**Kick-off memo: overhead manipulator for roof glass**

The assembly line needs an overhead gantry handling manipulator. It fetches a glued panoramic roof panel from the glue cell beside the line, carries it over the line and sets it into the car's roof opening. Today two people carry it. We expect to build two machines a year, each for about 95,000 euros in parts and shop hours.

**The glass**
- 800 mm across the car, 770 mm along it, edge up to 8 mm thick; payload 30 kg.
- The cell presents it outer face down, glue bead up, 1.7 m above the floor and 2.3 m to the side of the car's centreline.
- It goes in outer face up. Roof openings lie 1.3 to 1.6 m above the floor.

**The place**
- Hall steelwork with its underside at 4.43 m takes M16 bolts. Nothing may stand on the floor.
- The machine serves 4.5 m of line.
- The glue cell starts 1.8 m from the car's centreline. Between fetches its robot needs all the space there below 3.3 m, and nothing greased may stay above it, because grease spoils the bond.
- People walk under the machine: 2 m clear while it travels over the line with glass.
- Total mass on the steelwork, with 6 m of track: 1000 kg.
- Supply: 400 V three-phase, 3 kW; 6 bar air. Dry indoor hall.

**The work**
- Powered moves for one roof, out and back: 60 s at most.
- For the last centimetres a worker guides the glass by hand: at least 15 mm each way and 2.5° of twist, with less than 35 N.
- With a worker at the glass, powered speed is at most 250 mm/s, and only while he holds a control.
- If power or air fails, neither glass nor machine may drop.

Processes and suppliers are open.

# The design

x runs across the line toward the cell, y along the line, z up. Masses are estimates, to be weighed: upper frame 322 kg, lower frame 159, carriage with fixed lift frame 113, lift stage and slide 80, gripper 47, tracks 426.

**1. Keeping the glue cell clean: a telescope**

The simple layout is one fixed bridge right across the cell. It loses because it leaves about 1 m of greased rail and rack over the glue. So a lower frame of two 3120 mm beams slides out 1500 mm under an upper frame and draws back after each fetch. Only a dry aluminium bridge on polymer wheels stays over the cell, 3.69 m up.

Fully out, carriage, gripper and glass (270 kg) hang 1.2 m beyond the last guide block. The blocks are 1440 mm apart:
- Uplift on the rear pair: (270 × 1.2 + 159 × 0.04) / 1.44 = 229 kg, or 2.2 kN.
- Load on the outer pair: 229 + 429 = 658 kg, or 6.5 kN.
- Sag at the carriage from bending of two 150 × 80 × 4 tubes, holes deducted: about 1.6 mm if they share the load. The lift's height at the cell is set to allow for it.

**2. Holding up the far end**

On two steel runways alone, 1915 mm apart, the extended load would pull the left one upward: (6.5 × 0.985 + 2.2 × 0.455) / 1.915 = 3.9 kN, before the frame's own weight. The aluminium bridge therefore carries the upper frame's right end on four 600 kg trolleys in two aluminium runways. A third steel rail would need setting as exactly as the first two; wheels in a track forgive more.

**3. Keeping the gantry square**

With the load out, its centre is 4 m from the left rack. At 1.5 m/s² that is 270 × 1.5 × 4 = 1.6 kN m of twist. One motor drives the left rack, and a line shaft with a pinion on each runway's rack shares the push.

**4. A lift that folds up**

A single stage with 1100 mm stroke needs about 1400 mm of rail. From the carriage plate it would hang to 1.84 m above the floor, below the 2 m headroom. Two stages of 550 mm fit a frame 934 mm tall. A ball screw moves the stage, and two AT10 steel-cord belts round its idlers move the slide as far again.

At rest the slide, gripper and glass pull 1.1 kN, or 550 N a belt. Six clamped teeth hold 6 × 368 = 2200 N, so either belt carries the slide alone at rest. A braked stop puts 2 × 1900 = 3800 N on a lone belt, so the anchor must clamp twelve teeth at each end, 12 × 368 = 4400 N. That makes it 120 mm longer, and the stage, slide and frame must grow with it: otherwise the lift loses 2 × 120 = 240 mm and stops short of a 1.3 m roof. The gripper then parks 120 mm lower.

**5. Turning the glass over**

A separate turning station would cost floor space and a second machine. Instead the gripper fetches with its cups up and turns 180° about y, on a crossed roller ring. The cups stand 135 mm from the axis, so the turned glass hangs 50 mm below the lift's head plate, clear of the roof behind the opening.

**6. Never dropping the pane**

- Six 100 mm cups work on two crossed circuits of three. At 0.6 bar of vacuum one circuit gives 3 × 7850 mm² × 0.06 N/mm² = 1.4 kN against 294 N of glass. Check valves and reservoirs keep the vacuum.
- Six toggle clamps lock past centre and hook under the edge. Four of them carrying the pane need 74 N × 0.035 m = 2.6 N m each; they hold 75.
- The lift load puts (0.45 + 2 × 1.1) kN × 20 mm / 2π = 8.4 N m on the screw. A 32 N m brake sits on the screw itself, so a torn drive belt drops nothing.
- If the ball nut lost its balls, the stage would run down the screw past every brake. So a safety nut without balls, 30 mm long, sits under it, and the stage comes to rest on that. On a thread flank 1 mm deep its one and a half turns carry 2650 N / (1.5 × π × 25 mm × 1 mm) = 22 N/mm², and in a braked stop 22 × 1900 / 550 = 76 N/mm², which steel bears. It is 40 mm wide and passes between the belt anchor's posts, which stand 62 mm apart.

**7. Hands on the glass**

The cup frame floats on two crossed pairs of size 15 rails and a yaw ring: ±20 mm and ±3°. The handles hang from the cup frame and pass through slots in the gripper's sides, so the hands move the glass and not the gantry. Two pins rise into 37° funnels to centre and lock the float. Loose ball supports would lose contact when the gripper turns over; rails do not.

**8. One motor for five axes**

The cost aim decides this: one 1 kW, 3.2 N m servomotor with brake, on one gearbox size with four ratios.

| Axis | Ratio | Rated output | What it meets |
|---|---|---|---|
| Travel | 10:1, pinion radius 25 mm | 1150 N | 751 kg, 1.5 m/s² |
| Telescope | 3:1, screw lead 40 mm | 1200 N | 429 kg, 2.8 m/s² |
| Carriage | 10:1, same pinion | 1150 N | 270 kg, 4.3 m/s² |
| Lift | 4:1, screw lead 20 mm | 3300 N at the stage | 2650 N at rest |
| Turnover | 40:1 | 110 N m | 102 N m if all 77 kg sat at the cups |

Accelerations are before friction. The telescope's nut and the carriage's rack sit on the same lower beam, so the end plates pass on little more than the front beam's own mass and friction need. A 24 N m coupling releases the telescope at 24 × 2π / 0.04 = 3.8 kN.

**9. Straight rails on tubes that are not straight**

Milling 6 m tubes would break the cost aim. The long rails lie on 2 mm of steel-filled epoxy, cast against a levelled straightedge. Each rail or rack is clamped on as the drill jig for its own tube and for the tapped strip inside. Of the guides' seats, only the lift's welded ones and the block plates are ground.

**10. Making two a year**

No piece gets a mould or a casting.
- Tubes and bars: sawn, drilled. The beams' 102 holes of 86 mm take out about 37 kg.
- Plates: laser cut in S235 where welded and loaded, mostly in 6061 on the carriage and gripper to save mass.
- Shafts, hubs and housings: turned.
- Lock pins and funnels: case-hardened 16MnCr5, ground.
- Glass contacts: milled acetal.
- Bought: motors, rails, blocks, racks, screws, belts, cups, clamps, crane profiles, drive boxes.

**11. Getting power to the cups**

Power, signal and air run from a box on the left runway through four cable chains: travel, telescope, carriage, lift. The travel chain, which serves 5 m of stroke, glides in a trough. The gripper's lines hang free from a mast to a tube on its side, so they follow the half turn.

**12. Order of assembly**

1. Weld, drill and paint the frames.
2. Hang the runways, cast the beds, fit rails and racks.
3. Run the upper frame in; fit end stops, travel drive and line shaft.
4. Run the lower frame in; fit screw, motor and belt.
5. Build the lift aside, raise it to the carriage blocks.
6. Fit the gripper frame, float, cup frame and handles.
7. Lay cables, reference the axes, proof-load at 125%.

For service, the lift belts are retensioned at the lower idler's slots, and the telescope's belt at its roller.

**13. Check against the brief**

- Payload and pane: cups, brakes and drives are sized for 30 kg and 800 × 770; proof load to be tested. A longer pane needs another gripper. Edge up to 8 mm: met, the closed hooks stand at least 11 mm from the cups' lips.
- Pick-up at 1.7 m: met; cups up, 1.42 to 2.52 m, with the longer lift 1.30 to 2.40 m.
- Roof at 1.3 to 1.6 m: met; cups down, 1.15 to 2.25 m, with the longer lift 1.03 to 2.13 m.
- Side reach 2.3 m: met, 2.64 m. Line served: met, 5.0 m.
- Cell free between fetches: met. Below 3.3 m nothing reaches past 1.62 m, and the greased rails end at 1.54 m, short of the cell's 1.8 m.
- Headroom: met, 2.22 m under the closed clamps, with the longer lift 2.10 m. During the turn itself an edge swings to about 1.93 m, then 1.81 m, so the turn must end before the line.
- Steelwork at 4.43 m, M16, nothing on the floor: met by the runway eyes, but they take level bolts, so each needs a cleat on the steelwork. Their 26 mm holes allow 5 mm of setting, but upward only 3.5 mm, since the eyes' tops lie at 4.4265 m. Missed by the crane hangers: their top plates have no bolt holes in the model yet, and need them for M16.
- Mass 1000 kg: missed. The estimate is 721 + 426 = 1147 kg. The telescope's second pair of beams and the aluminium bridge are the price of the clean cell. The upper frame and the tracks, 322 + 426 = 748 kg, must be made at least 147 kg lighter, and by what the longer lift and the handles add, at some cost in stiffness. Nothing over 1000 kg is hung unless the buyer has his steelwork proved for it.
- 60 s: full strokes one after another take 8.84 m × 2 / 0.6 + 4 × 1.1 / 0.4 + 4 = 44 s, about 50 with ramps. With a worker at the car the lift keeps to 250 mm/s there, which adds 2 × 1.1 × (1 / 0.25 - 1 / 0.4) = 3.3 s; to be tested.
- 3 kW: all five axes at rated output make 2.9 kW before losses, so the control must stagger them; to be tested.
- Hand range: met, ±20 mm and ±3°. At its end the room for one hand beside the gripper shrinks by 37 mm, so the handle boxes stand 137 mm from the gripper's sides. That leaves the 100 mm that ISO 13854 asks for a hand; 109 mm would leave 72. But the joysticks stand 16 mm into that room and leave only 85 mm before their knobs, so the boxes must stand 15 mm further out still, 152 mm from the sides. The gap between a handle and its slot's end closes from 53 to 25 mm, which it asks for a finger, so the slots are 146 mm long; 112 mm would leave under 9. One place can still crush fingers: the other handle's inner end stands 25 mm outside its slot. The handles must reach 25 + 10 = 35 mm further in, where the float base and the hoses and leads beside it must make room. Hand force: to be tested.
- 250 mm/s under a held control: two enabling buttons and monitored drives; to be tested.
- No drop: brakes, clamps and the lift's safety nut are sized for it, to be tested. Missed if one lift belt has torn: a braked stop then puts 3800 N on teeth that hold 2200 N, until the anchor clamps twelve at each end.
- Strain sensors at the belt anchor should stop the lift when the glass bears on the car. The signal is small; to be tested.
- Load sharing between steel and aluminium runways depends on how the hangers are set; to be measured at proof load.
- Cost: not costed; parts and shop hours must be priced against the 95,000 euros before release. One motor type, cast beds and sawn stock serve it.

I have yet to draw the longer belt anchor with its longer lift, the handles' longer inner ends with their boxes 15 mm further out, the bolt holes in the crane hangers' top plates, and the lighter frame and tracks; the model that follows lacks them. All four hold up its release.

design.py (build123d, millimetres) builds the pieces and their assembly, and ends with product, the parts list, where each made piece names the folder of its shop programs. Its other words: bodies: what moves as one, the first standing still; joins: how the copies of a body hold; joints: a tree, each at 0 in the pose drawn; stops: copies that meet at the end of a range; couples: gears, screws, belts and cables; cables: drawn only; order: each copy with the way it comes from, and how far; show: about six seconds of the product at work; stands: false if it is held, hung or bolted down; mounted: what a wall, door or bench holds; yearly: how many are made in a year; spec: the ratings, loads, sizes and flows of such a product; drives: what moves each axis; tools: tool points with their payload; unit: two parts of one bought reducer or screw. Part 1 of 6:

FILE: design.py
"""Overhead gantry manipulator that fits panoramic roof glass: x along the beams, y along the car line, z up."""

import math
from collections import defaultdict
from functools import cache

from build123d import *


UP, DOWN, RIGHT, LEFT, BACK, FRONT = (0, 0, 1), (0, 0, -1), (1, 0, 0), (-1, 0, 0), (0, 1, 0), (0, -1, 0)
SIDES = (-1, 1)
CLEAR = {4: 4.5, 5: 5.5, 6: 6.6, 8: 9, 10: 11, 12: 13.5, 16: 17.5}  # ISO 273 medium
ON_FLOOR = (Align.CENTER, Align.CENTER, Align.MIN)
HANGING = (Align.CENTER, Align.CENTER, Align.MAX)


def row(count, pitch, middle=0):
    return [middle + (k - (count - 1) / 2) * pitch for k in range(count)]


def grid(a, b):
    return [(i * a / 2, j * b / 2) for i in SIDES for j in SIDES]


def circle(diameter, count, start=45):
    return [(diameter / 2 * math.cos(t), diameter / 2 * math.sin(t)) for t in (math.radians(start + 360 * k / count) for k in range(count))]


# ---------------------------------------------------------------- ranges
TRAVEL, TELESCOPE, LIFT = (-1000, 4000), (-20, 1500), (-550, 0)
FLOAT, YAW, CONE_STROKE, FINGER_OPEN = 20, 3, 40, 40

# ---------------------------------------------------------------- bought sizes
# profile rail guides to ISO 12090, size 25 and size 15
GUIDE_H, RAIL_H, RAIL_SEAT = 36, 22, 13
RAIL_HALF = [(11.5, 0), (11.5, 7), (8.5, 10), (8.5, 13), (11.5, 16), (11.5, 20), (9.5, 22)]
BLOCK_L, BLOCK_W, BLOCK_FLANGE, BLOCK_BOLTS = 84, 70, 12, grid(45, 57)
SLIM_W, SLIM_BOLTS, SLIM_THREAD, KEY_HOLE = 48, grid(35, 35), 10, 13
STRIP_W, STRIP_T = 12, 6  # tapped strips, tacked inside the tubes behind rails and racks; each rail or rack is the drill jig for its own tube and strip
BED_T, BED_MARGIN = 2, 2  # the tubes are not straight enough for a rail, so it lies on steel-filled epoxy that is cast against a levelled straightedge
MINI_H, MINI_SEAT, MINI_L, MINI_HOLES = 24, 9.7, 220, row(4, 60)
MINI_HALF = [(7.5, 0), (7.5, 5), (5.5, 7), (5.5, 9), (7.5, 11), (7.5, 14), (6.5, 15)]
MINI_BLOCK_L, MINI_BLOCK_W, MINI_BOLTS = 57, 34, grid(26, 26)
# servo gearmotor; z from its mounting face. Every driven shaft ends the same way: 20 mm, DIN 6885 key, M8 in the end
PILOT_D, GEAR_BOLTS, GEAR_D, GEAR_L = 60, circle(70, 4), 80, 90
NECK_D, NECK_L, MOTOR_W, MOTOR_L, CAP_L, SOCKET_ZS, SOCKET_X = 86, 90, 100, 230, 50, (-345, -385), 66
SHAFT_D, HUB_Z, HUB_L, KEY_W, KEY_L, KEY_FLOOR, KEY_TOP = 20, 22, 32, 6, 25, 6.5, 12.8
HUB_END = HUB_Z + HUB_L
WASHER_D, WASHER_T = 28, 4
# rack and pinion; a rack is butted from stock lengths, and drawn in one
MODULE, PINION_TEETH, PINION_FACE, PINION_MID, RACK_W, RACK_BASE, RACK_BOLT, RACK_SEAT = 2.5, 20, 22, 55, 24, 21.5, 11, 17.5
PITCH_R, TOOTH_PITCH = MODULE * PINION_TEETH / 2, math.pi * MODULE
# HTD 8M pulleys of 24 teeth; belts 424-8M-20 for the lift and 2200-8M-20 for the telescope
PULLEY_D, PULLEY_TEETH, PULLEY_SPAN, LONG_SPAN, BELT_W, BELT_T, BELT_Z = 59.8, 24, 116, 1002.5, 20, 2.6, 32
# bearing housing for two bearings 7004 (20 x 42 x 12)
BEARING_D, BEARING_W, HOUSING_D, HOUSING_L, HOUSING_BORE_L, HOUSING_LIP, HOUSING_BOLTS = 42, 12, 76, 70, 62, 36, circle(60, 4)
HOUSING_PLAY, HOUSING_PILOT = 0.04, 3  # where it must line up with another shaft, the housing is centred in a bored recess
SET_HOLE = 7.5  # for an M6 screw with a washer, where a piece is set on assembly
SLEEVE_D, CAP_T, CAP_FLOAT = 26, 24, 3  # the far bearing, a deep-groove 6004, floats by this much either way
CAP_DEPTH = BEARING_W + 2 * CAP_FLOAT
BUFFER_D, BUFFER_H = 25, 20
# shock absorber M20 x 1.5; its button stands SHOCK_TIP from its holder, and is first touched at the end of the working range
SHOCK_D, SHOCK_L, SHOCK_STROKE, SHOCK_TIP, SHOCK_NUT = 20, 88, 25, 30, (30, 10)
# inductive limit switches, which read a steel cam or arm across LIMIT_GAP
LIMIT_SIZE, LIMIT_BOLTS, LIMIT_SEAT, LIMIT_GAP = (40, 14, 18), (-11, 11), 11, 2
LIMIT_CAM = (50, 8, GUIDE_H + BED_T - LIMIT_SIZE[2] - LIMIT_GAP)
# cable chain
CHAIN_W, CHAIN_H, CHAIN_R, CHAIN_PITCH, CHAIN_FLOOR, CHAIN_BOLTS, CHAIN_END = 45, 20, 45, 25, 3, (-10, 10), 12.5
# crane rail 190 x 80 with 8 mm slots
PROFILE_W, PROFILE_H, PROFILE_SLOTS, SLOT_LIP = 80, 190, (35, 59, 83, 107), 3
PROFILE_PORTS = [(-33, 12), (33, 12), (-31, 181), (31, 181)]
WHEEL_D, WHEEL_Z, WHEELBASE, TROLLEY_DROP, END_COVER_T = 56, 38, 120, 25, 8

# ---------------------------------------------------------------- perforated beams
BEAM_L, BEAM_W, BEAM_H, BEAM_WALL, BEAM_R, BEAM_Y = 3120, 80, 150, 4, 8, 430
HOLE_D, HOLE_PITCH, HOLE_COUNT, BLANK_HOLE = 86, 120, 26, 17
BEAM_IN, BEAM_OUT, SEAM = BEAM_Y - BEAM_W / 2, BEAM_Y + BEAM_W / 2, (3, 0.2)  # the seam is the tube's own weld, as rolled
LOWER_Z = 1095  # z = 0 is the foot of the parked gripper, which hangs 2280 above the hall's floor
LOWER_TOP, LOWER_UNDER = LOWER_Z + BEAM_H / 2, LOWER_Z - BEAM_H / 2
TELESCOPE_RAIL_Z, CARRIAGE_RAIL_Z = LOWER_TOP + BED_T, LOWER_UNDER - BED_T
UPPER_X, UPPER_Z = -20, TELESCOPE_RAIL_Z + GUIDE_H + BED_T + BEAM_H / 2
UPPER_TOP, UPPER_UNDER = UPPER_Z + BEAM_H / 2, UPPER_Z - BEAM_H / 2

# ---------------------------------------------------------------- hangers and runways; hanger heights from the top of the upper beams
RUNWAY_XS, RUNWAY_Y, RUNWAY_L, RUNWAY_W, RUNWAY_H = (-1440, 475), 1500, 6000, 120, 100
RUNWAY_WALL, RUNWAY_HOLES = 4, row(50, 120)  # every second hole of the rail
EYE_YS, EYE_SIZE, EYE_HOLE = row(5, 1450), (100, 10, 100), 26  # the wide holes let a runway be set level and to gauge by 5 mm either way
HANGER_T, TONGUE_T, TONGUE_W, TONGUE_Z, TONGUE_H, TONGUE_BOLT_Z, TONGUE_BOLTS = 12, 12, 120, 374, 160, 30, row(3, 40)
HANGER_XS = (RUNWAY_XS[0] - (HANGER_T + TONGUE_T) / 2, RUNWAY_XS[1] + (HANGER_T + TONGUE_T) / 2)
HANGER_HALF = [(470, 0), (470, 25), (440, 110), (440, 260), (570, 350), (570, 434), (350, 434), (290, 365)]
HANGER_WINDOW, HANGER_MIDDLE = [(100, 70), (385, 70), (385, 285), (100, 285)], (130, 215)
GRIND = 0.5  # a face that takes a lift rail or a guide block is ground after welding
BLOCK_PLATE, TRAVEL_LIMIT_X = (90, 120, 15 - GRIND), -45
BLOCK_PLATE_Z = UPPER_TOP + TONGUE_Z + TONGUE_H
RUNWAY_RAIL_Z = BLOCK_PLATE_Z + BLOCK_PLATE[2] + GUIDE_H
RUNWAY_Z = RUNWAY_RAIL_Z + BED_T
TIE_D, TIE_WALL, TIE_YS, TIE_Z = 45, 2, (450, 205), 319
TIE_X, TIE_L = sum(HANGER_XS) / 2, HANGER_XS[1] - HANGER_XS[0] - HANGER_T
TIE_Y, TIE_SPAN = sum(TIE_YS) / 2, TIE_YS[0] - TIE_YS[1]
SPACER_XS, SPACER_T, EYE_D = row(3, 888, TIE_X), 10, 68
LUG_SIZE, STAY_X, STAY_T, STAY_L = (78, 50, 10), 182, 8, 290
STOP_SIZE, STOP_SHOCK_Z, STOP_BOLTS = (80, 30, 55), 36, (-26, 26)
RUNWAY_CAP_T, RUNWAY_STOP_T, RUNWAY_SHOCK_Z, RUNWAY_STOP_BOLTS = 20, 12, -45, [(x, RUNWAY_H / 2 + z) for x, z in grid(70, 50)]
# travel drive: a rack on each runway, the motor's pinion on the left one, and a shaft with a pinion on each that keeps the bridge square
TRAVEL_MOTOR_Y, TRAVEL_PITCH_Z = BEAM_Y, RUNWAY_Z + 8
TRAVEL_RACK_XS = [x - side * (RUNWAY_W + RACK_W) / 2 for x, side in zip(RUNWAY_XS, SIDES)]
TRAVEL_RACK_TEETH, TRAVEL_RACK_HOLES = (774, 642), (row(24, 250), row(20, 250))  # every second hole
TRAVEL_RACK_YS = [TRAVEL_MOTOR_Y + (teeth / 2 - 261) * TOOTH_PITCH for teeth in TRAVEL_RACK_TEETH]
TRAVEL_MOTOR = (TRAVEL_RACK_XS[0] + PINION_MID, TRAVEL_MOTOR_Y, TRAVEL_PITCH_Z - PITCH_R)
SYNC_XS, SYNC_Y = [x - side * PINION_MID for x, side in zip(TRAVEL_RACK_XS, SIDES)], -600  # on arms that reach forward from the front tongues
SYNC_TURN, LINE_SHAFT_D, LINE_HUB = (TRAVEL_MOTOR_Y - SYNC_Y) / TOOTH_PITCH % 1 * 360 / PINION_TEETH, 50, (58, 55)
STAND_T, STAND_W, STAND_BLOCK, STAND_BLOCK_Z, STAND_BOLTS = 20, 100, (120, 50), 489, grid(90, 26)
STAND_BLOCK_L = TRAVEL_MOTOR[0] - STAND_T - RUNWAY_XS[0] - TONGUE_T / 2
STAND_DROP = TRAVEL_MOTOR[2] - UPPER_TOP - STAND_BLOCK_Z
# chain trays and drivers
TRAY_W, TRAY_T, TRAY_BOLT_Z, CHAIN_Y = 70, 2, 45, 42
RUN_TRAY_W = 60  # a trough, in which the chain's upper run glides on the lower and, beyond that, on the glide bar
DRIVER_SIZE, DRIVER_REACH = (110, 40, 10), 70
RUN_TRAY_Y, RUN_TRAY_L, RUN_TRAY_Z, RUN_TRAY_HOLES, RUN_TRAY_HOLE_D = 1050, 5100, RUNWAY_Z + 42, row(9, 620), 7.5  # wide holes take up the scatter over 5 m
RUN_CHAIN_Y = RUN_TRAY_W / 2 + 3  # clear of the screws' heads
TRAVEL_CHAIN_X, TOW_Y = RUNWAY_XS[0] + RUNWAY_W / 2 + RUN_CHAIN_Y, -32 - TIE_YS[0]
TRAVEL_RUNS = (2025, 525)
TRAVEL_BEND_Y = TOW_Y + CHAIN_END - TRAVEL_RUNS[1]
GLIDE_YS = (TRAVEL_BEND_Y + TRAVEL_RUNS[0] + 19.5, RUN_TRAY_Y + RUN_TRAY_L / 2)
TRAVEL_BEND_Z = RUN_TRAY_Z + TRAY_T + CHAIN_H / 2 + CHAIN_R
TOW_X, TOW_D, TOW_CLAMP, TOW_GAP = TRAVEL_CHAIN_X + DRIVER_REACH, 16, (40, 335, 32), 1
TOW_BOLT_YS = sorted((side * TIE_SPAN / 2 + y for side in SIDES for y in (-32, 32)), key=lambda y: abs(TOW_Y + TIE_Y - y))
TOW_Z = UPPER_TOP + TIE_Z + TOW_CLAMP[2] + TOW_GAP / 2
TOW_L = TRAVEL_BEND_Z + CHAIN_R - CHAIN_H / 2 - DRIVER_SIZE[2] - TOW_Z
SUPPLY_Y, SUPPLY_SIZE, SUPPLY_BOLTS, EARTH_BOLT = 4120, (90, 240, 120), grid(56, 260), (0, 200)

# ---------------------------------------------------------------- aluminium bridge
BRIDGE_X, BRIDGE_L, BRIDGE_Z = 2690, 3700, 1410
CRANE_XS, CRANE_Z, CRANE_L = (1100, 4450), 1690, 6100
CHEEK_XS, CHEEK_SIZE, CHEEK_Z, CHEEK_BOLTS = (930, 1470), (120, 8, 210), UPPER_TOP - 30, (-40, 40)
BRIDGE_BOLT_ZS = (PROFILE_SLOTS[1], PROFILE_SLOTS[3])
STRAP_W, STRAP_T, STRAP_FOOT, STRAP_BOLTS, YOKE_H, YOKE_BOLTS = 50, 8, (86, 23, 122), (-33, 33), 30, (-14, 14)
COVER_STRAPS, COVER_STRAP = {"Short": (PROFILE_SLOTS[3], [45]), "Long": (PROFILE_SLOTS[0], row(3, 28, 45))}, (18, 8)  # slot, screws from the rail's end
YOKE_Z = CRANE_Z - TROLLEY_DROP - YOKE_H / 2
CRANE_HANGER_YS, CRANE_HANGER_H = row(4, 1900), RUNWAY_Z + RUNWAY_H + EYE_SIZE[2] - CRANE_Z - PROFILE_H
RAIL_CLIP_XS, RAIL_CLIP = (1230, 1570), (40, 24, 28)
DUCT_X, DUCT_L, DUCT_W, DUCT_H, DUCT_T, DUCT_Z, DUCT_HOLES = 3210, 2360, 80, 80, 2, 30, row(3, 1100)

# ---------------------------------------------------------------- telescope
TELESCOPE_BLOCK_XS, CROSS_RAIL_L = (20, 1460), 3100
CARRIAGE_RAIL_HOLES, TELESCOPE_RAIL_HOLES = row(52, 60), row(26, 120)  # every second hole of the hidden rails
END_T, END_HALF = 10, [(120, -72), (330, -92), (395, -112), (465, -112), (485, -75), (485, 75)]
END_WINDOWS, END_WINDOW_Z = [(-372, -262), (-240, -97), (-75, 75), (97, 240), (262, 372)], (-42, 55)
END_WINDOW_R, FRAME_EARTH = 18, (-300, -62)
TROUGH_X, TROUGH_L, TROUGH_W, TROUGH_H, TROUGH_T = 70, 2940, 180, 50, 1.5
TELESCOPE_CHAIN_Y, TELESCOPE_RUNS = 255, (50, 825)
POST_W, POST_X = 25, -BEAM_L / 2 + 12.5
TELESCOPE_BEND = (POST_X - CHAIN_END + TELESCOPE_RUNS[1], TELESCOPE_CHAIN_Y, UPPER_UNDER + TROUGH_T + CHAIN_H / 2 + CHAIN_R)
FRAME_POST_Z = LOWER_Z + END_WINDOW_Z[1]
FRAME_POST_L = TELESCOPE_BEND[2] + CHAIN_R - CHAIN_H / 2 - DRIVER_SIZE[2] - FRAME_POST_Z
# the drive on the front upper beam
SADDLE_X, SADDLE_L, SADDLE_T, SADDLE_R, SADDLE_SKIRT, SADDLE_DECK, SADDLE_CORNER = -1050, 430, 5, 5, 62, 80, 12
SADDLE_FRONT_XS, SADDLE_FRONT_Z, SADDLE_TOP_XS, SADDLE_TOP_Y = row(4, HOLE_PITCH, 10), -50, (-105, -10, 60), 22
SADDLE_SWITCH_X = 5
DRIVE_Y, DRIVE_Z, DRIVE_X, WALL_X, WALL_T, WALL_R = -445, UPPER_TOP + 69, -935, -1243, 15, 44
DRIVE_H = DRIVE_Z - UPPER_TOP - SADDLE_T
DISC_D, DISC_T, DISC_FOOT = 124, 15, 50
# The belt runs back over the frame to a ball screw behind the rear beams, so that the nut and the carriage's rack push on the same lower beam
SCREW_DZ = -13
SCREW_DY = math.sqrt(LONG_SPAN ** 2 - SCREW_DZ ** 2)
SCREW_Y, SCREW_Z, FAR_WALL_X = DRIVE_Y + SCREW_DY, DRIVE_Z + SCREW_DZ, 560
ROLLER_D, ROLLER_AT, ROLLER_SET = 40, (-135, 30), 10  # from the screw's axis; it presses on the belt's back, and is set in a slot
WALL_DROP, RIB_SIZE, RIB_Y = 30, (170, 8, 90), 452
COUPLING_D, COUPLING_L, CLAMP_HUB_L, DRIVE_COLLAR_L, DRIVE_TAIL_L = 58, 153, 40, 31, 60
TRIP_RING_Z, RISER_H = (104, 108), DRIVE_H - COUPLING_D / 2 - LIMIT_GAP - LIMIT_SIZE[2]  # the ring moves off its switch when the coupling trips
# ball screw 32 x 40 and its nut arm
LONG_SCREW_D, LONG_LEAD, LONG_NUT = 32, 40, (50, 80, 65, 68, 12, 8)  # body, flange, bolt circle, spigot, tail, screws
LONG_SCREW_END = FAR_WALL_X + WALL_T + CAP_FLOAT - WALL_X
NUT_X, NUT_PAD, NUT_PAD_Z, NUT_PAD_BOLTS = -1080, (168, 20, 60), 37, grid(130, 30)
ARM_T, ARM_SHOULDER, NUT_BLOCK, NUT_BLOCK_BOLTS, NUT_FLANGE_T = 15, 220, (70, 90), grid(44, 64), 12
SHIM_T = 1  # chosen from 0.2 to 2 on assembly, to bring the nut into line with its screw
ARM_Y = BEAM_OUT + NUT_PAD[1]
ARM_RISE, NUT_REACH = SCREW_Z - LOWER_Z - NUT_PAD_Z, SCREW_Y - ARM_Y - ARM_T - SHIM_T
STOP_LUG, STOP_LUG_Z, STOP_LUG_HOLE, TELESCOPE_LIMIT_Z = (40, 50, 35), UPPER_Z - 50, NUT_PAD[1] + ARM_T / 2, UPPER_Z + 55
STOP_LUG_XS = [NUT_X + end + side * (NUT_PAD[0] / 2 + SHOCK_TIP + STOP_LUG[0] / 2) for end, side in zip(TELESCOPE, SIDES)]
TELESCOPE_LIMIT_XS = [NUT_X + end + side * (NUT_PAD[0] / 2 + 5) for end, side in zip(TELESCOPE, SIDES)]
BOX_SIZE, BOX_BOLTS, FOOT_T, UPPER_BOX_X = (240, 100, 150), grid(260, 52), 6, -760
HANGER_EARTH, DECK_EARTH = (375, 14), (-100, -55)

# ---------------------------------------------------------------- carriage and lift; heights from the underside of the carriage plate
LIFT_X, DECK_W, DECK_L, DECK_T, DECK_BLOCK_X = 15, 740, 950, 20, 320
DECK_Z = CARRIAGE_RAIL_Z - GUIDE_H - DECK_T
DECK_WINDOWS = [(-265, -264, 100, 112), (270, -171, 90, 226), (0, -335, 290, 70), (0, -235, 290, 60), (-270, 200, 90, 200), (270, 180, 90, 160), (0, 95, 200, 90)]
CARRIAGE = [side * (BEAM_L / 2 - DECK_W / 2 - SHOCK_TIP) - LIFT_X for side in SIDES]
CARRIAGE_LIMIT_Y = 458
CARRIAGE_MOTOR_X, CARRIAGE_PITCH_Z, CARRIAGE_RACK_Y = 270, LOWER_Z - 42, BEAM_IN - RACK_W / 2
CARRIAGE_MOTOR = (CARRIAGE_MOTOR_X, CARRIAGE_RACK_Y - PINION_MID, CARRIAGE_PITCH_Z + PITCH_R - DECK_Z)
CARRIAGE_RACK_X, CARRIAGE_RACK_TEETH, CARRIAGE_RACK_HOLES = LIFT_X + CARRIAGE_MOTOR_X - 11 * TOOTH_PITCH, 332, row(11, 250)  # every second hole
CARRIAGE_STAND_BOLTS = (-32, 32)
CAM_X, CAM_SIZE, CAM_Z, CAM_BOLT_Z, CAM_HOLES = -220, (1460, 8, 60), 60, -5, row(7, 225)
CAM_SPARE_HOLES, CAM_SPARE_Z = row(6, 250, -75), 18
CROSS_TRAY_X, CROSS_TRAY_L, CROSS_TRAY_Z, CROSS_TRAY_HOLES = 720, 1560, LOWER_Z - 57, row(5, 3 * HOLE_PITCH)
DECK_POST_X, CARRIAGE_RUNS = 210, (625, 625)
CARRIAGE_BEND = (LIFT_X + DECK_POST_X - CHAIN_END + CARRIAGE_RUNS[1], -BEAM_IN + CHAIN_Y, CROSS_TRAY_Z + TRAY_T + CHAIN_H / 2 + CHAIN_R)
DECK_POST_Y = CARRIAGE_BEND[1] + DRIVER_REACH
DECK_POST_L = CARRIAGE_BEND[2] + CHAIN_R - CHAIN_H / 2 - DRIVER_SIZE[2] - DECK_Z - DECK_T
MOTOR_CABLE_WAY, WAY_D, DECK_STOP_Y = (120, 335), 50, 300
DECK_BOX_Y, AIR_UNIT_AT, AIR_UNIT_SIZE, AIR_UNIT_BOLTS = -135, (-286, -102), (84, 150, 110), grid(62, 122)
# front to back: slide tube, slide plate, guide, stage plate, stage tube, pad, guide, back plate
LIFT_RAIL_X, LIFT_TUBE_W, LIFT_TUBE_WALL, LIFT_PLATE_T, SLIDE_TUBE_D, STAGE_TUBE_D = 125, 50, 2.5, 10 - GRIND, 60, 100
SLIDE_Y = 20
SLIDE_PLATE_Y = SLIDE_Y + SLIDE_TUBE_D
STAGE_PLATE_Y = SLIDE_PLATE_Y + LIFT_PLATE_T + GUIDE_H
STAGE_TUBE_Y = STAGE_PLATE_Y + LIFT_PLATE_T
PAD_Y = STAGE_TUBE_Y + STAGE_TUBE_D
BACK_Y = PAD_Y + LIFT_PLATE_T + GUIDE_H
FRAME_H, FRAME_IN, SIDE_T, BACK_T, SIDE_FRONT = 934, 190, 15, 15, -65
SIDE_TOP_BOLTS, BACK_TOP_BOLTS, BACK_SIDE_BOLTS = row(4, 100, 110), (-160, -70, 70, 160), row(5, 205, -FRAME_H / 2)
SIDE_WINDOWS, BACK_WINDOWS = row(3, 290, -FRAME_H / 2), row(4, 155, -347)
WING_Y, WING_T, WING_TOP, WING_FOOT = 35, 15, 165, 40
WING_WINDOWS, WING_WEB, WING_TOP_BOLTS, WING_SIDE_BOLTS = [(-29, -256), (-299, -484)], (35, 28), (35, 115), (-100, -280, -580, -860)
ROD_D, ROD_Y, ROD_ZS = 22, -45, (-249, -499)
LIFT_TOP, LIFT_RAIL_L, LIFT_RAIL_Z, LIFT_RAIL_HOLES = -BUFFER_H, 880, -464, row(8, 120)  # every second hole
STAGE_H, SLIDE_H, PLATE_HALF = 894, 914, 150
WEB_PITCH = 155
EAR_ZS = row(3, WEB_PITCH, -269)[::-1]
LIFT_BLOCK_ZS, EAR_X, EAR_R, EAR_BASE, WINDOW_SIZE, SLIDE_PLATE_END = EAR_ZS[:2], 167, 18, 96, (156, 80), -499
STAGE_BLOCK_ZS, PAD_SIZE = (-74, -294), (80, 300)
MOTOR_WAY = (160, -800)  # width and top of the way for the turnover motor
# two doubling belts 50 AT10, either of which carries the slide alone
IDLER_Y, IDLER_ZS, IDLER_D, IDLER_W, IDLER_RIM = STAGE_PLATE_Y + 22, (-44, -768), 62, 110, 69
AXLE_D, IDLER_BEARING, LUG_IN, LUG_T, LUG_R, AXLE_KEY_HOLE = 15, (35, 11), 61, 8, 20, 14
TAKE_UP = 4  # the lower axle is set by this much either way; the upper rests at the foot of its slots
LIFT_BELT_W, LIFT_BELT_X, BELT_BACK, CORD_DEPTH = 50, 27, 2, 0.9
AT_PITCH, AT_TIP, AT_HEIGHT, AT_FLANK = 10, 5, 2.5, 25  # the tooth AT10 of ISO 17396
AT_ROOT = AT_TIP + 2 * AT_HEIGHT * math.tan(math.radians(AT_FLANK))
CLAMP_SIZE, CLAMP_ROWS, CLAMP_BOLT_X, CLAMP_CHANNEL = (138, 10, 120), row(3, 40), 62, 108
CLAMP_BOLTS = [(side * CLAMP_BOLT_X, z) for z in CLAMP_ROWS for side in SIDES]
CLAMP_GROOVES = row(12, AT_PITCH)  # 368 N a tooth; in the anchor each end of a belt has six, 2200 N against 550 N at rest and 1900 N in a braked stop
FRONT_STRAND, REAR_STRAND = IDLER_Y - IDLER_D / 2 - AT_HEIGHT, IDLER_Y + IDLER_D / 2 + AT_HEIGHT  # at the roots of the teeth
CLAMP_BLOCK_T = FRONT_STRAND - SLIDE_PLATE_Y - LIFT_PLATE_T
ANCHOR_T, ANCHOR_POST, ANCHOR_POST_X, ANCHOR_POST_Z, ANCHOR_BOLTS = 12, (20, 60), 41, -16, (-18, 18)
ANCHOR_POST_L = BACK_Y - REAR_STRAND - ANCHOR_T
# ball screw 25 x 20
LIFT_SCREW_Y, LIFT_SCREW_D, LIFT_LEAD, LIFT_SCREW_L, LIFT_NUT = 234, 25, 20, 690, (40, 62, 51, 10, 90, 6)  # the last 30 of the nut's tail are a safety nut without balls, drawn in one with it
LIFT_MOTOR_Y = LIFT_SCREW_Y + PULLEY_SPAN
NUT_PLATE, NUT_PLATE_Z, NUT_BUFFER_Y, NUT_PLATE_BAY = (2 * LIFT_RAIL_X - LIFT_TUBE_W, 76, 15), -97, 20, (72, -30)
ANCHOR_Z = NUT_PLATE_Z + LIFT[0] - BUFFER_H - ANCHOR_POST[1] / 2 - ANCHOR_POST_Z
SLIDE_CLAMP_Z = ANCHOR_Z - LIFT[0]
BRAKE_D, BRAKE_T, BRAKE_BOLTS, PILLAR_L = 130, 55, circle(112, 3, 30), 40
FLANGE_BODY, FLANGE_RIM, FLANGE_RECESS, FLANGE_PLAY, FLANGE_BOLTS = 96, (134, 6), 84, 1.2, [(-58, 0), (58, 0), (0, -58)]  # the lift motor slides in the plate to tighten its belt
LIFT_RUNS, LIFT_CHAIN_TOP = (575, 650), -76
LIFT_BEND = (0, SLIDE_PLATE_Y - CHAIN_H / 2 - CHAIN_R, LIFT_CHAIN_TOP - LIFT_RUNS[0])
CHAIN_BLOCK, CHAIN_BLOCK_BOLTS = (70, 25, 30), (-25, 25)
CHAIN_BLOCK_Y = LIFT_BEND[1] - CHAIN_R + CHAIN_H / 2

# ---------------------------------------------------------------- turnover; heights from its axis
FLIP_Z, HEAD_T = 105, 15
HEAD_OUTLINE = [(-150, -85), (150, -85), (150, 230), (28, 230), (28, 125), (-150, 125)]
HEAD_CLAMP_HOLES = grid(180, 130)
MAST_X, MAST_BOLT_ZS, MAST_SIZE, MAST_Z, MAST_POST_L = 45, (183, 215), (50, 20, 320), 167, 82
MAST_CAP, MAST_CAP_BOLTS, HOSE_WAY = (54, 64, 8), (-15, 15), 22
HOSE_Y, HOSE_ARM = -120, (25, 2, 60)  # the gripper's lines hang in this plane, before the mast and behind the pane, to a tube that stands clear of the frame
BIG_RING, SMALL_RING = (80, 165, 22, 97, 148, 10), (55, 120, 15, 65, 105, 8)  # bore, outside, width, two bolt circles, holes
RING_SPACER_T, RING_CBORE = 8, 5.4  # both rings of a crossed roller bearing are flush, so each is seated on a spacer that clears the other
RING_Y = SLIDE_Y - HEAD_T - RING_SPACER_T
HUB_FLANGE, HUB_PLAY, LOCKING = (114, 4), 0.03, (47, 24, 28)  # keyless locking assembly 20 x 47: outside, from z, length
ROOT_Y, ROOT_T, ROOT_H = RING_Y - BIG_RING[2] - HUB_FLANGE[1], 20, 170
OVERRUN_R, OVERRUN_STOPS = 112, [(side * 110, 22) for side in SIDES]  # the pins meet 3 degrees past each end of the turnover

# ---------------------------------------------------------------- gripper; heights from the middle of its sides
CHEST_RISE = 15  # above the turnover axis, so that the glass, turned over, hangs 50 below the head plate
CHEST_IN, CHEST_T, CHEST_END, CHEST_Z = 124, 10, -1000, (-62, 62)
CHEST_HOLES, CHEST_HOLE_Z, BASE_BOLT_YS, TIE_ROD_YS, TIE_ROD_D, TIE_ROD_Z = (-170, -250, -640), 14, (-180, -400, -620, -790), (-250, -600), 10, -53
NOSE_L, NOSE_T, NOSE_Z, STOP_BOX, STOP_BOX_BOLTS = 80, 6, 36, (80, 64, 26), (-25, 25)
# The handles hang from the cup frame, and pass freely through slots in the gripper's sides, so the hands move the float
HANDLE_Y, HANDLE_Z, HANDLE_D, HANDLE_L, HANDLE_WALL, HANDLE_SLOT = -885, -30, 40, 204, 2, (146, 50)  # at the float's end a slot leaves 25 for a finger
GRIP_X, GRIP_W, GRIP_FOOT, BUTTON_D, BUTTON_Z, JOYSTICK_Z = 296, 50, -25, 22, 45, 71  # heights from the handle's axis
GRIP_PLATE, GRIP_PLATE_BOLTS = (60, 125, 10), [(-18, -70), (18, -70)]
STOP_SCOOP = (30, 14)  # radius, depth
WIRE_HOLE = 11
# float
FLOAT_Y, BASE_Z, BASE_T, BASE_SPAN, BASE_NOSE, FLOAT_T, YAW_SHIM_T = -600, -46, 12, (-910, -130), (84, -810), 10, 1
MIDDLE_Z = BASE_Z + BASE_T + MINI_H
TABLE_Z = MIDDLE_Z + FLOAT_T + MINI_H
SPINE_Z = TABLE_Z + FLOAT_T + SMALL_RING[2] + 2 * YAW_SHIM_T
MIDDLE_SIZE, TABLE_SIZE, Y_BLOCKS, X_BLOCKS = (240, 220), (170, 220), grid(120, 110), grid(90, 180)
PIN_D, PIN_L, YAW_PIN_Y = 12, 34, 100
Y_PIN, X_PIN = MIDDLE_SIZE[1] / 2 + FLOAT + PIN_D / 2, TABLE_SIZE[0] / 2 + FLOAT + PIN_D / 2
YAW_HOLE_D = 22.5
# Two guided pins rise into greased funnels of 37 degrees under the spine, which catch the float anywhere in its range, and end in straight bores, which its weight can't push them out of
CONE_YS, CYLINDER_SIZE, CYLINDER_BOLTS, CYLINDER_CBORE, ROD_OUT, ROD_STUD = (-250, 250), (40, 40, 74), [(-14, -14), (14, 14)], 14, 6, 16
CONE_D, CONE_PLAY, CONE_TIP, CONE_POINT = 16, 0.03, 3, 6
BUSH_D, BUSH_H, BUSH_NECK, FUNNEL_D, FUNNEL_H, BUSH_BOLTS = 88, 28, (30, 12), 84, 26, [(-36, 0), (36, 0)]
BUSH_Z, CONE_FOOT = SPINE_Z - BUSH_H, BASE_Z + ROD_OUT + CONE_STROKE
CONE_L, LOCK_GUIDE_H = BUSH_Z - 2 + CONE_STROKE - CONE_FOOT, BUSH_Z - 6 - BASE_Z - BASE_T
# cup frame; y from the middle of the float
BAR_T, SPINE_W, SPINE_SPAN, ARM_W = 15, 160, (-385, 300), 50
ARM_Z = SPINE_Z + BAR_T
FRONT_ARM_Y, FRONT_ARM_L, FINGER_ARM_YS, FINGER_ARM_L, ARM_BOLTS = -360, 806, (-200, 180), 770, grid(110, 24)
CUP_X, CUP_YS, CUP_D, CUP_BAR_W, CUP_BAR_L, GLASS_Z = 200, row(3, 270), 100, 40, 590, 120
PANE = (800, 770)  # the glass module: it lies against the end stops, between the side fingers, and before the rear ones
SWING_X, SWING_SIZE, SWING_NOSE, SWING_BOLTS, SQUARE = 365, (113, 44, 40), 18, (-70, -25), 10
PAD_X = PANE[0] / 2 - SWING_X
REAR_SWING_X, REAR_SWING_Y = 265, FRONT_ARM_Y - ARM_W / 2 + PANE[1] - PAD_X
LEVER_Y, LEVER_T, LEVER_HUB = 26, 8, 28
LEVER_OUTLINE, PAD_BOLTS = [(0, -13), (40, -6), (56, 20), (56, 96), (PAD_X + 3, 96), (PAD_X + 3, 30), (24, 14), (0, 13)], [(47, 62), (47, 84)]
PAD_OUTLINE, PAD_T = [(PAD_X, 52), (57, 52), (57, 98), (25, 98), (25, 90), (PAD_X, 85)], 25  # the hook passes over an edge 8 thick
END_STOP_XS, END_STOP_SIZE, SIDE_GUIDE_SIZE, GUIDE_BOLTS, GUIDE_FOOT = (-380, -280, 195, 280), (40, 25, 62), (40, 18, 54), (-8, 8), 2
END_STOP_LEAD = (3, 30)  # height and angle of the lead-in
# Only the end stops stand beyond the cups' lips, by 6, and they dip into the empty windscreen opening. The upper body sensor is lowered to clear the roof
SENSOR_X, SENSOR_AT, SENSOR_T, SENSOR_BOLTS = -48, [(-14, -2), (13, 20)], 5, (-1, 25)
SWITCH_SIZE, SWITCH_BOLTS = (14, 12, 38), (-11, 11)
EJECTOR_Y, EJECTOR_SIZE, EJECTOR_BOLTS, TANK_Y, TANK_D, TANK_L, TANK_BOLTS = -740, (34, 80, 44), (-30, 30), -450, 50, 180, (-102, 102)
VALVE_Y, VALVE_SIZE, VALVE_BOLTS = -215, (150, 110, 62), grid(120, 40)


# ================================================================ features
def drill(points, out, diameter, depth):
    """Holes into the face that looks toward out. A hole of a thread's size is tapped."""
    with Locations(*[Plane(origin=p, z_dir=out) for p in points]):
        Cylinder(diameter / 2, depth, align=HANGING, mode=Mode.SUBTRACT)


def level(points, z, x=0, y=0):
    return [(x + u, y + v, z) for u, v in points]


def upright(points, y, x=0, z=0):
    return [(x + u, y, z + v) for u, v in points]


def sideways(points, x, y=0, z=0):
    return [(x, y + u, z + v) for u, v in points]


def mirrored(half):
    return half + [(-u, v) for u, v in half[::-1]]


def outline(points, radius=0):
    """A face through the points, with rounded corners."""
    turn = sum(a[0] * b[1] - a[1] * b[0] for a, b in zip(points, points[1:] + points[:1]))
    face = Face(Wire.make_polygon(points if turn > 0 else points[::-1]))
    return face.fillet_2d(radius, face.vertices()) if radius else face


def turned(points, mode=Mode.ADD):
    """A body of revolution about z through (radius, z)."""
    revolve(Plane.XZ * outline(points), Axis.Z, mode=mode)


def stepped(steps, mode=Mode.ADD):
    """Cylinders (diameter, from z, to z) about z."""
    for diameter, z0, z1 in steps:
        with Locations((0, 0, z0)):
            Cylinder(diameter / 2, z1 - z0, align=ON_FLOOR, mode=mode)


def box_tube(plane, width, height, wall, radius, length):
    """EN 10219 hollow section, the middle of its length on the plane."""
    with BuildSketch(mode=Mode.PRIVATE) as section:
        RectangleRounded(width, height, radius)
        RectangleRounded(width - 2 * wall, height - 2 * wall, radius - wall, mode=Mode.SUBTRACT)
    extrude(plane * section.sketch, length / 2, both=True)


def key_seat(z):
    """DIN 6885 seat in a shaft, on its +x side."""
    with BuildSketch(Plane.YZ.offset(KEY_FLOOR), mode=Mode.PRIVATE) as slot:
        with Locations((0, z)):
            SlotOverall(KEY_L, KEY_W, rotation=90)
    extrude(slot.sketch, KEY_W, dir=RIGHT, mode=Mode.SUBTRACT)


def keyed_bore(z0, z1):
    stepped([(SHAFT_D, z0, z1)], Mode.SUBTRACT)
    with Locations((0, 0, z0)):
        Box(KEY_TOP, KEY_W, z1 - z0, align=(Align.MIN, Align.CENTER, Align.MIN), mode=Mode.SUBTRACT)


# ================================================================ runways
def runway_beam(left):
    with BuildPart() as beam:
        box_tube(Plane.XZ.shift_origin((0, 0, RUNWAY_H / 2)), RUNWAY_W, RUNWAY_H, RUNWAY_WALL, BEAM_R, RUNWAY_L)
        drill([(0, y, 0) for y in RUNWAY_HOLES], DOWN, CLEAR[6], RUNWAY_WALL)
        inward = RIGHT if left else LEFT  # a rack is set to its pinion before it is drilled through
        drill([(inward[0] * RUNWAY_W / 2, TRAVEL_RACK_YS[not left] - RUNWAY_Y + y, TRAVEL_PITCH_Z + RACK_BOLT - RUNWAY_Z) for y in TRAVEL_RACK_HOLES[not left]], inward, CLEAR[6], RUNWAY_WALL)
        if left:
            drill([(RUNWAY_W / 2, RUN_TRAY_Y - RUNWAY_Y + y, RUN_TRAY_Z + TRAY_BOLT_Z - RUNWAY_Z) for y in RUN_TRAY_HOLES], RIGHT, 5, RUNWAY_WALL)
            drill(level(SUPPLY_BOLTS + [EARTH_BOLT], RUNWAY_H, y=SUPPLY_Y - RUNWAY_Y), UP, 5, RUNWAY_WALL)
    return beam.part


def make_left_runway():
    return runway_beam(True)


def make_right_runway():
    return runway_beam(False)


def tapped_strip(holes):
    with BuildPart() as strip:
        Box(holes[-1] - holes[0] + 40, STRIP_W, STRIP_T, align=ON_FLOOR)
        drill([(x, 0, STRIP_T) for x in holes], UP, 6, STRIP_T)
    return strip.part


def make_runway_strip():
    return tapped_strip(RUNWAY_HOLES)


def make_travel_rack_strip():
    return tapped_strip(TRAVEL_RACK_HOLES[0])


def make_right_rack_strip():
    return tapped_strip(TRAVEL_RACK_HOLES[1])


def make_runway_eye():
    width, thickness, height = EYE_SIZE
    with BuildPart() as eye:
        with BuildSketch(Plane.XZ):
            Rectangle(width, height, align=(Align.CENTER, Align.MIN))
            fillet(vertices().group_by(Axis.Y)[-1], 15)
            with Locations(*[(x, height - 30) for x in row(2, 44)]):  # M16 with plate washers into the hall's steelwork
                Circle(EYE_HOLE / 2, mode=Mode.SUBTRACT)
        extrude(amount=thickness / 2, both=True)
    return eye.part


def make_runway_cap():
    with BuildPart() as cap:
        with BuildSketch(Plane.XZ):
            RectangleRounded(RUNWAY_W, RUNWAY_H, BEAM_R, align=(Align.CENTER, Align.MIN))
        extrude(amount=RUNWAY_CAP_T)
        drill(upright(RUNWAY_STOP_BOLTS, 0), BACK, 8, RUNWAY_CAP_T)
    return cap.part


def make_runway_stop():
    with BuildPart() as stop:
        extrude(Plane.XZ * outline(mirrored([(25, RUNWAY_SHOCK_Z - 22), (RUNWAY_W / 2, 0), (RUNWAY_W / 2, RUNWAY_H)]), BEAM_R), RUNWAY_STOP_T, dir=FRONT)
        drill(upright(RUNWAY_STOP_BOLTS, 0), BACK, CLEAR[8], RUNWAY_STOP_T)
        drill([(0, 0, RUNWAY_SHOCK_Z)], BACK, SHOCK_D, RUNWAY_STOP_T)
    return stop.part


def make_stop_block():
    with BuildPart() as block:
        Box(*STOP_SIZE, align=ON_FLOOR)
        drill([(x, 0, STOP_SIZE[2]) for x in STOP_BOLTS], UP, CLEAR[8], STOP_SIZE[2])
        drill([(0, STOP_SIZE[1] / 2, STOP_SHOCK_Z)], BACK, SHOCK_D, STOP_SIZE[1])
    return block.part


def make_limit_cam():
    with BuildPart() as cam:
        Box(*LIMIT_CAM, align=HANGING)
    return cam.part


def channel(left, right, height):
    """The section of a channel that is open upward."""
    return outline([(left, 0), (right, 0), (right, height), (right - TRAY_T, height), (right - TRAY_T, TRAY_T), (left + TRAY_T, TRAY_T), (left + TRAY_T, height), (left, height)])


def make_runway_tray():
    """Along x, against a wall at y = 0."""
    with BuildPart() as trough:
        extrude(Plane.YZ * channel(0, RUN_TRAY_W, TRAY_W), RUN_TRAY_L / 2, both=True)
        drill([(x, 0, TRAY_BOLT_Z) for x in RUN_TRAY_HOLES], FRONT, RUN_TRAY_HOLE_D, TRAY_T)
        drill([(x, RUN_TRAY_W, TRAY_BOLT_Z) for x in RUN_TRAY_HOLES], BACK, 16, TRAY_T)  # for the screws and their key
        drill([(RUN_TRAY_Y - TRAVEL_BEND_Y - TRAVEL_RUNS[0] + CHAIN_END, RUN_CHAIN_Y + y, TRAY_T) for y in CHAIN_BOLTS], UP, CLEAR[4], TRAY_T)
    return trough.part


def make_glide_bar():
    """It lies back up in the trough, and covers the feed."""
    with BuildPart() as bar:
        extrude(Plane.YZ * channel(-CHAIN_W / 2, CHAIN_W / 2, CHAIN_H), (GLIDE_YS[1] - GLIDE_YS[0]) / 2, both=True)
    return bar.part


def make_carriage_tray():
    """Along x, against a wall at y = 0."""
    with BuildPart() as angle:
        extrude(Plane.YZ * outline([(0, 0), (TRAY_W, 0), (TRAY_W, TRAY_T), (TRAY_T, TRAY_T), (TRAY_T, TRAY_W), (0, TRAY_W)]), CROSS_TRAY_L / 2, both=True)
        drill([(x, TRAY_T, TRAY_BOLT_Z) for x in CROSS_TRAY_HOLES], BACK, CLEAR[4], TRAY_T)
        drill([(CARRIAGE_BEND[0] - CARRIAGE_RUNS[0] + CHAIN_END - CROSS_TRAY_X, CHAIN_Y + y, TRAY_T) for y in CHAIN_BOLTS], UP, CLEAR[4], TRAY_T)
    return angle.part


# ================================================================ upper frame
def perforate(blank=None):
    box_tube(Plane.YZ, BEAM_W, BEAM_H, BEAM_WALL, BEAM_R, BEAM_L)
    with Locations((0, -BEAM_W / 2, 0)):
        Box(BEAM_L, 2 * SEAM[1], SEAM[0], mode=Mode.SUBTRACT)
    drill([(x, -BEAM_W / 2, 0) for k, x in enumerate(row(HOLE_COUNT, HOLE_PITCH)) if k != blank], FRONT, HOLE_D, BEAM_W)


def upper_beam(front):
    with BuildPart() as beam:
        perforate(BLANK_HOLE)
        for x in TELESCOPE_BLOCK_XS:
            drill(level(SLIM_BOLTS, -BEAM_H / 2, x - UPPER_X), DOWN, CLEAR[6], BEAM_WALL)
            drill(level(SLIM_BOLTS, BEAM_H / 2, x - UPPER_X), UP, KEY_HOLE, BEAM_WALL)  # for the screws' key
        if front:
            drill([(SADDLE_X - UPPER_X + x, -BEAM_W / 2, BEAM_H / 2 + SADDLE_FRONT_Z) for x in SADDLE_FRONT_XS], FRONT, CLEAR[6], BEAM_WALL)
            drill([(SADDLE_X - UPPER_X + x, SADDLE_TOP_Y, BEAM_H / 2) for x in SADDLE_TOP_XS], UP, CLEAR[6], BEAM_WALL)
            drill([(DRIVE_X - UPPER_X - z, DRIVE_Y + BEAM_Y, BEAM_H / 2) for z in SOCKET_ZS], UP, 30, BEAM_WALL)  # for the motor's plugs
        else:
            drill(level(BOX_BOLTS, BEAM_H / 2, UPPER_BOX_X - UPPER_X), UP, CLEAR[6], BEAM_WALL)
            drill([(x + u - UPPER_X, BEAM_W / 2, TELESCOPE_LIMIT_Z - UPPER_Z) for x in TELESCOPE_LIMIT_XS for u in LIMIT_BOLTS], BACK, 4, BEAM_WALL)
    return beam.part


def make_front_upper_beam():
    return upper_beam(True)


def make_rear_upper_beam():
    return upper_beam(False)


def hanger(left):
    with BuildPart() as plate:
        with BuildSketch(Plane.YZ):
            add(outline(mirrored(HANGER_HALF)))
            fillet([v for v in vertices() if v.Y > 0], 25)
            for side in SIDES:
                add(outline([(side * y, z) for y, z in HANGER_WINDOW], 30), mode=Mode.SUBTRACT)
            with Locations((0, HANGER_WINDOW[0][1] + HANGER_MIDDLE[1] / 2)):
                RectangleRounded(*HANGER_MIDDLE, 30, mode=Mode.SUBTRACT)
        extrude(amount=HANGER_T / 2, both=True)
        drill([(HANGER_T / 2, side * BEAM_Y + y, TONGUE_Z + TONGUE_BOLT_Z) for side in SIDES for y in TONGUE_BOLTS], RIGHT, 12, HANGER_T)
        if left:
            drill([(HANGER_T / 2, *HANGER_EARTH)], RIGHT, 5, HANGER_T)
    return plate.part


def make_left_hanger():
    return hanger(True)


def make_right_hanger():
    return hanger(False)


def make_tie_tube():
    with BuildPart() as tube:
        with BuildSketch(Plane.YZ):
            Circle(TIE_D / 2)
            Circle(TIE_D / 2 - TIE_WALL, mode=Mode.SUBTRACT)
        extrude(amount=TIE_L / 2, both=True)
        drill([(TIE_L / 2 - 150, 0, TIE_D / 2)], UP, 3.5, 2 * TIE_WALL)  # vent for welding
    return tube.part


def make_tube_spacer():
    with BuildPart() as spacer:
        with BuildSketch(Plane.YZ):
            Rectangle(TIE_SPAN, 36)
            with GridLocations(TIE_SPAN, 1, 2, 1):
                Circle(EYE_D / 2)
                Circle(TIE_D / 2 + 0.05, mode=Mode.SUBTRACT)
        extrude(amount=SPACER_T / 2, both=True)
    return spacer.part


def make_tow_lug():
    length, height, thickness = LUG_SIZE
    with BuildPart() as lug:
        with BuildSketch(Plane.XZ):
            Rectangle(length, height, align=(Align.MIN, Align.CENTER))
            fillet(vertices().group_by(Axis.X)[-1], 20)
            with Locations((length - height / 2, 0)):
                Circle(CLEAR[10] / 2, mode=Mode.SUBTRACT)
        extrude(amount=thickness / 2, both=True)
    return lug.part


def make_switch_stay():
    with BuildPart() as stay:
        with BuildSketch(Plane.YZ):
            Rectangle(30, STAY_L, align=(Align.CENTER, Align.MAX))
            Circle(EYE_D / 2)
            Circle(TIE_D / 2 + 0.05, mode=Mode.SUBTRACT)
        extrude(amount=STAY_T / 2, both=True)
        drill([(STAY_T / 2, 0, -STAY_L + 22 + z) for z in SWITCH_BOLTS], RIGHT, 4, STAY_T)
    return stay.part


def make_trough():
    half = TROUGH_W / 2
    with BuildPart() as trough:
        extrude(Plane.YZ * outline(mirrored([(half, 0), (half, TROUGH_H), (half - TROUGH_T, TROUGH_H), (half - TROUGH_T, TROUGH_T)])), TROUGH_L / 2, both=True)
        drill([(TELESCOPE_BEND[0] - TELESCOPE_RUNS[0] + CHAIN_END - TROUGH_X, TELESCOPE_CHAIN_Y - BEAM_IN + half + y, TROUGH_T) for y in CHAIN_BOLTS], UP, CLEAR[4], TROUGH_T)
    return trough.part


def make_stop_lug():
    with BuildPart() as lug:
        Box(*STOP_LUG, align=(Align.CENTER, Align.MIN, Align.CENTER))
        drill([(STOP_LUG[0] / 2, STOP_LUG_HOLE, 0)], RIGHT, SHOCK_D, STOP_LUG[0])
    return lug.part


CHEEK_HOLES = [(x, BRIDGE_Z + z - CHEEK_Z) for x in CHEEK_BOLTS for z in BRIDGE_BOLT_ZS]

def make_bridge_cheek():
    with BuildPart() as cheek:
        with BuildSketch(Plane.XZ):
            RectangleRounded(CHEEK_SIZE[0], CHEEK_SIZE[2], 8, align=(Align.CENTER, Align.MIN))
            with Locations(*CHEEK_HOLES):
                Circle(CLEAR[8] / 2, mode=Mode.SUBTRACT)
        extrude(amount=CHEEK_SIZE[1])
    return cheek.part


def tongue_plate(stand_y=None):
    """stand_y: the middle of the stand block that it carries."""
    stand_z, (width, height) = STAND_BLOCK_Z - TONGUE_Z, STAND_BLOCK
    with BuildPart() as tongue:
        with BuildSketch(Plane.YZ):
            Rectangle(TONGUE_W, TONGUE_H, align=(Align.CENTER, Align.MIN))
            fillet(vertices().group_by(Axis.Y)[0], 15)
            if stand_y:
                add(outline([(0, stand_z + height / 2), (stand_y - width / 2, stand_z + height / 2), (stand_y - width / 2, stand_z - height / 2), (stand_y, stand_z - height / 2), (0, TONGUE_BOLT_Z)], 5))
            with Locations(*[(y, TONGUE_BOLT_Z) for y in TONGUE_BOLTS]):
                Circle(CLEAR[12] / 2, mode=Mode.SUBTRACT)
        extrude(amount=TONGUE_T / 2, both=True)
        if stand_y is not None:
            drill(sideways(STAND_BOLTS, TONGUE_T / 2, stand_y, stand_z), RIGHT, CLEAR[10], TONGUE_T)
    return tongue.part


def make_tongue():
    return tongue_plate()


def make_drive_tongue():
    return tongue_plate(0)


def make_front_tongue():
    return tongue_plate(SYNC_Y + BEAM_Y)


BLOCK_PLATE_HOLES = [(across, along) for along, across in BLOCK_BOLTS]


def block_plate(switch):
    width, length, thickness = BLOCK_PLATE
    left = TRAVEL_LIMIT_X - 10 if switch else -width / 2
    with BuildPart() as plate:
        extrude(outline([(left, -length / 2), (width / 2, -length / 2), (width / 2, length / 2), (left, length / 2)], 5), thickness)
        drill(level(BLOCK_PLATE_HOLES, 0), DOWN, CLEAR[8], thickness)
        if switch:
            drill([(TRAVEL_LIMIT_X, y, thickness) for y in LIMIT_BOLTS], UP, 4, thickness)
    return plate.part


def make_block_plate():
    return block_plate(False)


def make_switch_plate():
    return block_plate(True)


def gear_seat(point, out, depth):
    """The gearbox's pilot bore and four bolt holes, on a face that looks along x, y or z."""
    face = Plane(origin=point, z_dir=out)
    drill([point], out, PILOT_D, depth)
    drill([face.from_local_coords(p) for p in GEAR_BOLTS], out, CLEAR[6], depth)


def housing_seat(point, out, thickness, pilot=0):
    """For a bearing housing whose face lies at the point, in a recess so deep; without one it is set on assembly."""
    face = Plane(origin=Vector(point) + Vector(out) * pilot, z_dir=out)
    drill([face.origin], out, HOUSING_LIP, thickness)
    drill([face.from_local_coords(p) for p in HOUSING_BOLTS], out, CLEAR[6] if pilot else SET_HOLE, thickness)
    if pilot:
        drill([face.origin], out, HOUSING_D, pilot)


def stand_outline():
    foot = -STAND_DROP - STAND_BLOCK[1] / 2
    return Plane.YZ * outline(mirrored([(STAND_BLOCK[0] / 2, foot), (STAND_BLOCK[0] / 2, -STAND_W / 2), (STAND_W / 2, STAND_W / 2)]), 10)


def make_travel_stand():
    with BuildPart() as stand:
        extrude(stand_outline(), STAND_T, dir=LEFT)
        gear_seat((0, 0, 0), RIGHT, STAND_T)
        drill(sideways(STAND_BOLTS, 0, z=-STAND_DROP), RIGHT, CLEAR[10], STAND_T)
    return stand.part


def make_shaft_stand():
    with BuildPart() as stand:
        extrude(stand_outline(), STAND_T, dir=LEFT)
        housing_seat((0, 0, 0), RIGHT, STAND_T)  # the housing is set to the rack's backlash
        drill(sideways(STAND_BOLTS, 0, z=-STAND_DROP), RIGHT, CLEAR[10], STAND_T)
    return stand.part


def make_stand_block():
    with BuildPart() as block:
        Box(STAND_BLOCK_L, *STAND_BLOCK)
        for out in (LEFT, RIGHT):
            drill(sideways(STAND_BOLTS, out[0] * STAND_BLOCK_L / 2), out, 10, 24)
    return block.part


def make_tow_clamp():
    """One half of the clamp round both front tubes; z from the tubes' axes."""
    with BuildPart() as half:
        with Locations((0, 0, TOW_GAP / 2)):
            Box(*TOW_CLAMP, align=ON_FLOOR)
        drill([(TOW_CLAMP[0] / 2, side * TIE_SPAN / 2, 0) for side in SIDES], RIGHT, TIE_D, TOW_CLAMP[0])
        drill([(0, y, TOW_GAP / 2 + TOW_CLAMP[2]) for y in TOW_BOLT_YS], UP, CLEAR[8], TOW_CLAMP[2])
    return half.part


def round_rod(diameter, length):
    with BuildPart() as rod:
        Cylinder(diameter / 2, length, align=ON_FLOOR)
        drill([(0, 0, 0)], DOWN, 8, 24)
        drill([(0, 0, length)], UP, 8, 24)
    return rod.part


def square_post(length):
    with BuildPart() as post:
        Box(POST_W, POST_W, length, align=ON_FLOOR)
        drill([(0, 0, 0)], DOWN, 8, 24)
        drill([(0, 0, length)], UP, 8, 24)
    return post.part


def make_tow_rod():
    return round_rod(TOW_D, TOW_L)


def make_chain_driver():
    """The post's screw at the origin, the chain toward +x."""
    with BuildPart() as arm:
        with Locations((-POST_W / 2 - 2.5, 0, 0)):
            Box(*DRIVER_SIZE, align=(Align.MIN, Align.CENTER, Align.MIN))
        drill([(0, 0, DRIVER_SIZE[2])], UP, CLEAR[8], DRIVER_SIZE[2])
        drill([(DRIVER_REACH + x, 0, DRIVER_SIZE[2]) for x in CHAIN_BOLTS], UP, 4, DRIVER_SIZE[2])
    return arm.part


# ================================================================ aluminium bridge
def make_strap():
    width, low, high = STRAP_FOOT
    with BuildPart() as strap:
        extrude(Plane.XZ * outline(mirrored([(width / 2, low), (width / 2, high), (STRAP_W / 2, high), (STRAP_W / 2, YOKE_Z + YOKE_H / 2 - BRIDGE_Z)]), 3), STRAP_T, dir=BACK)
        drill(upright(STRAP_RAIL_HOLES + STRAP_YOKE_HOLES, STRAP_T), BACK, CLEAR[8], STRAP_T)
    return strap.part


STRAP_RAIL_HOLES, STRAP_YOKE_HOLES = [(x, z) for x in STRAP_BOLTS for z in PROFILE_SLOTS], [(x, YOKE_Z - BRIDGE_Z) for x in YOKE_BOLTS]


def make_yoke():
    with BuildPart() as yoke:
        Box(STRAP_W, PROFILE_W, YOKE_H)
        drill([(0, 0, YOKE_H / 2)], UP, CLEAR[16], YOKE_H)
        for out in (FRONT, BACK):
            drill([(x, out[1] * PROFILE_W / 2, 0) for x in YOKE_BOLTS], out, 8, 16)
    return yoke.part


def make_cable_duct():
    with BuildPart() as duct:
        section = [(0, 0), (0, DUCT_H), (-DUCT_T, DUCT_H), (-DUCT_T, DUCT_T), (DUCT_T - DUCT_W, DUCT_T), (DUCT_T - DUCT_W, DUCT_H), (-DUCT_W, DUCT_H), (-DUCT_W, 0)]
        extrude(Plane.YZ * outline(section), DUCT_L / 2, both=True)
        drill([(x, -DUCT_T, PROFILE_SLOTS[2] - DUCT_Z) for x in DUCT_HOLES], FRONT, CLEAR[8], DUCT_T)
    return duct.part
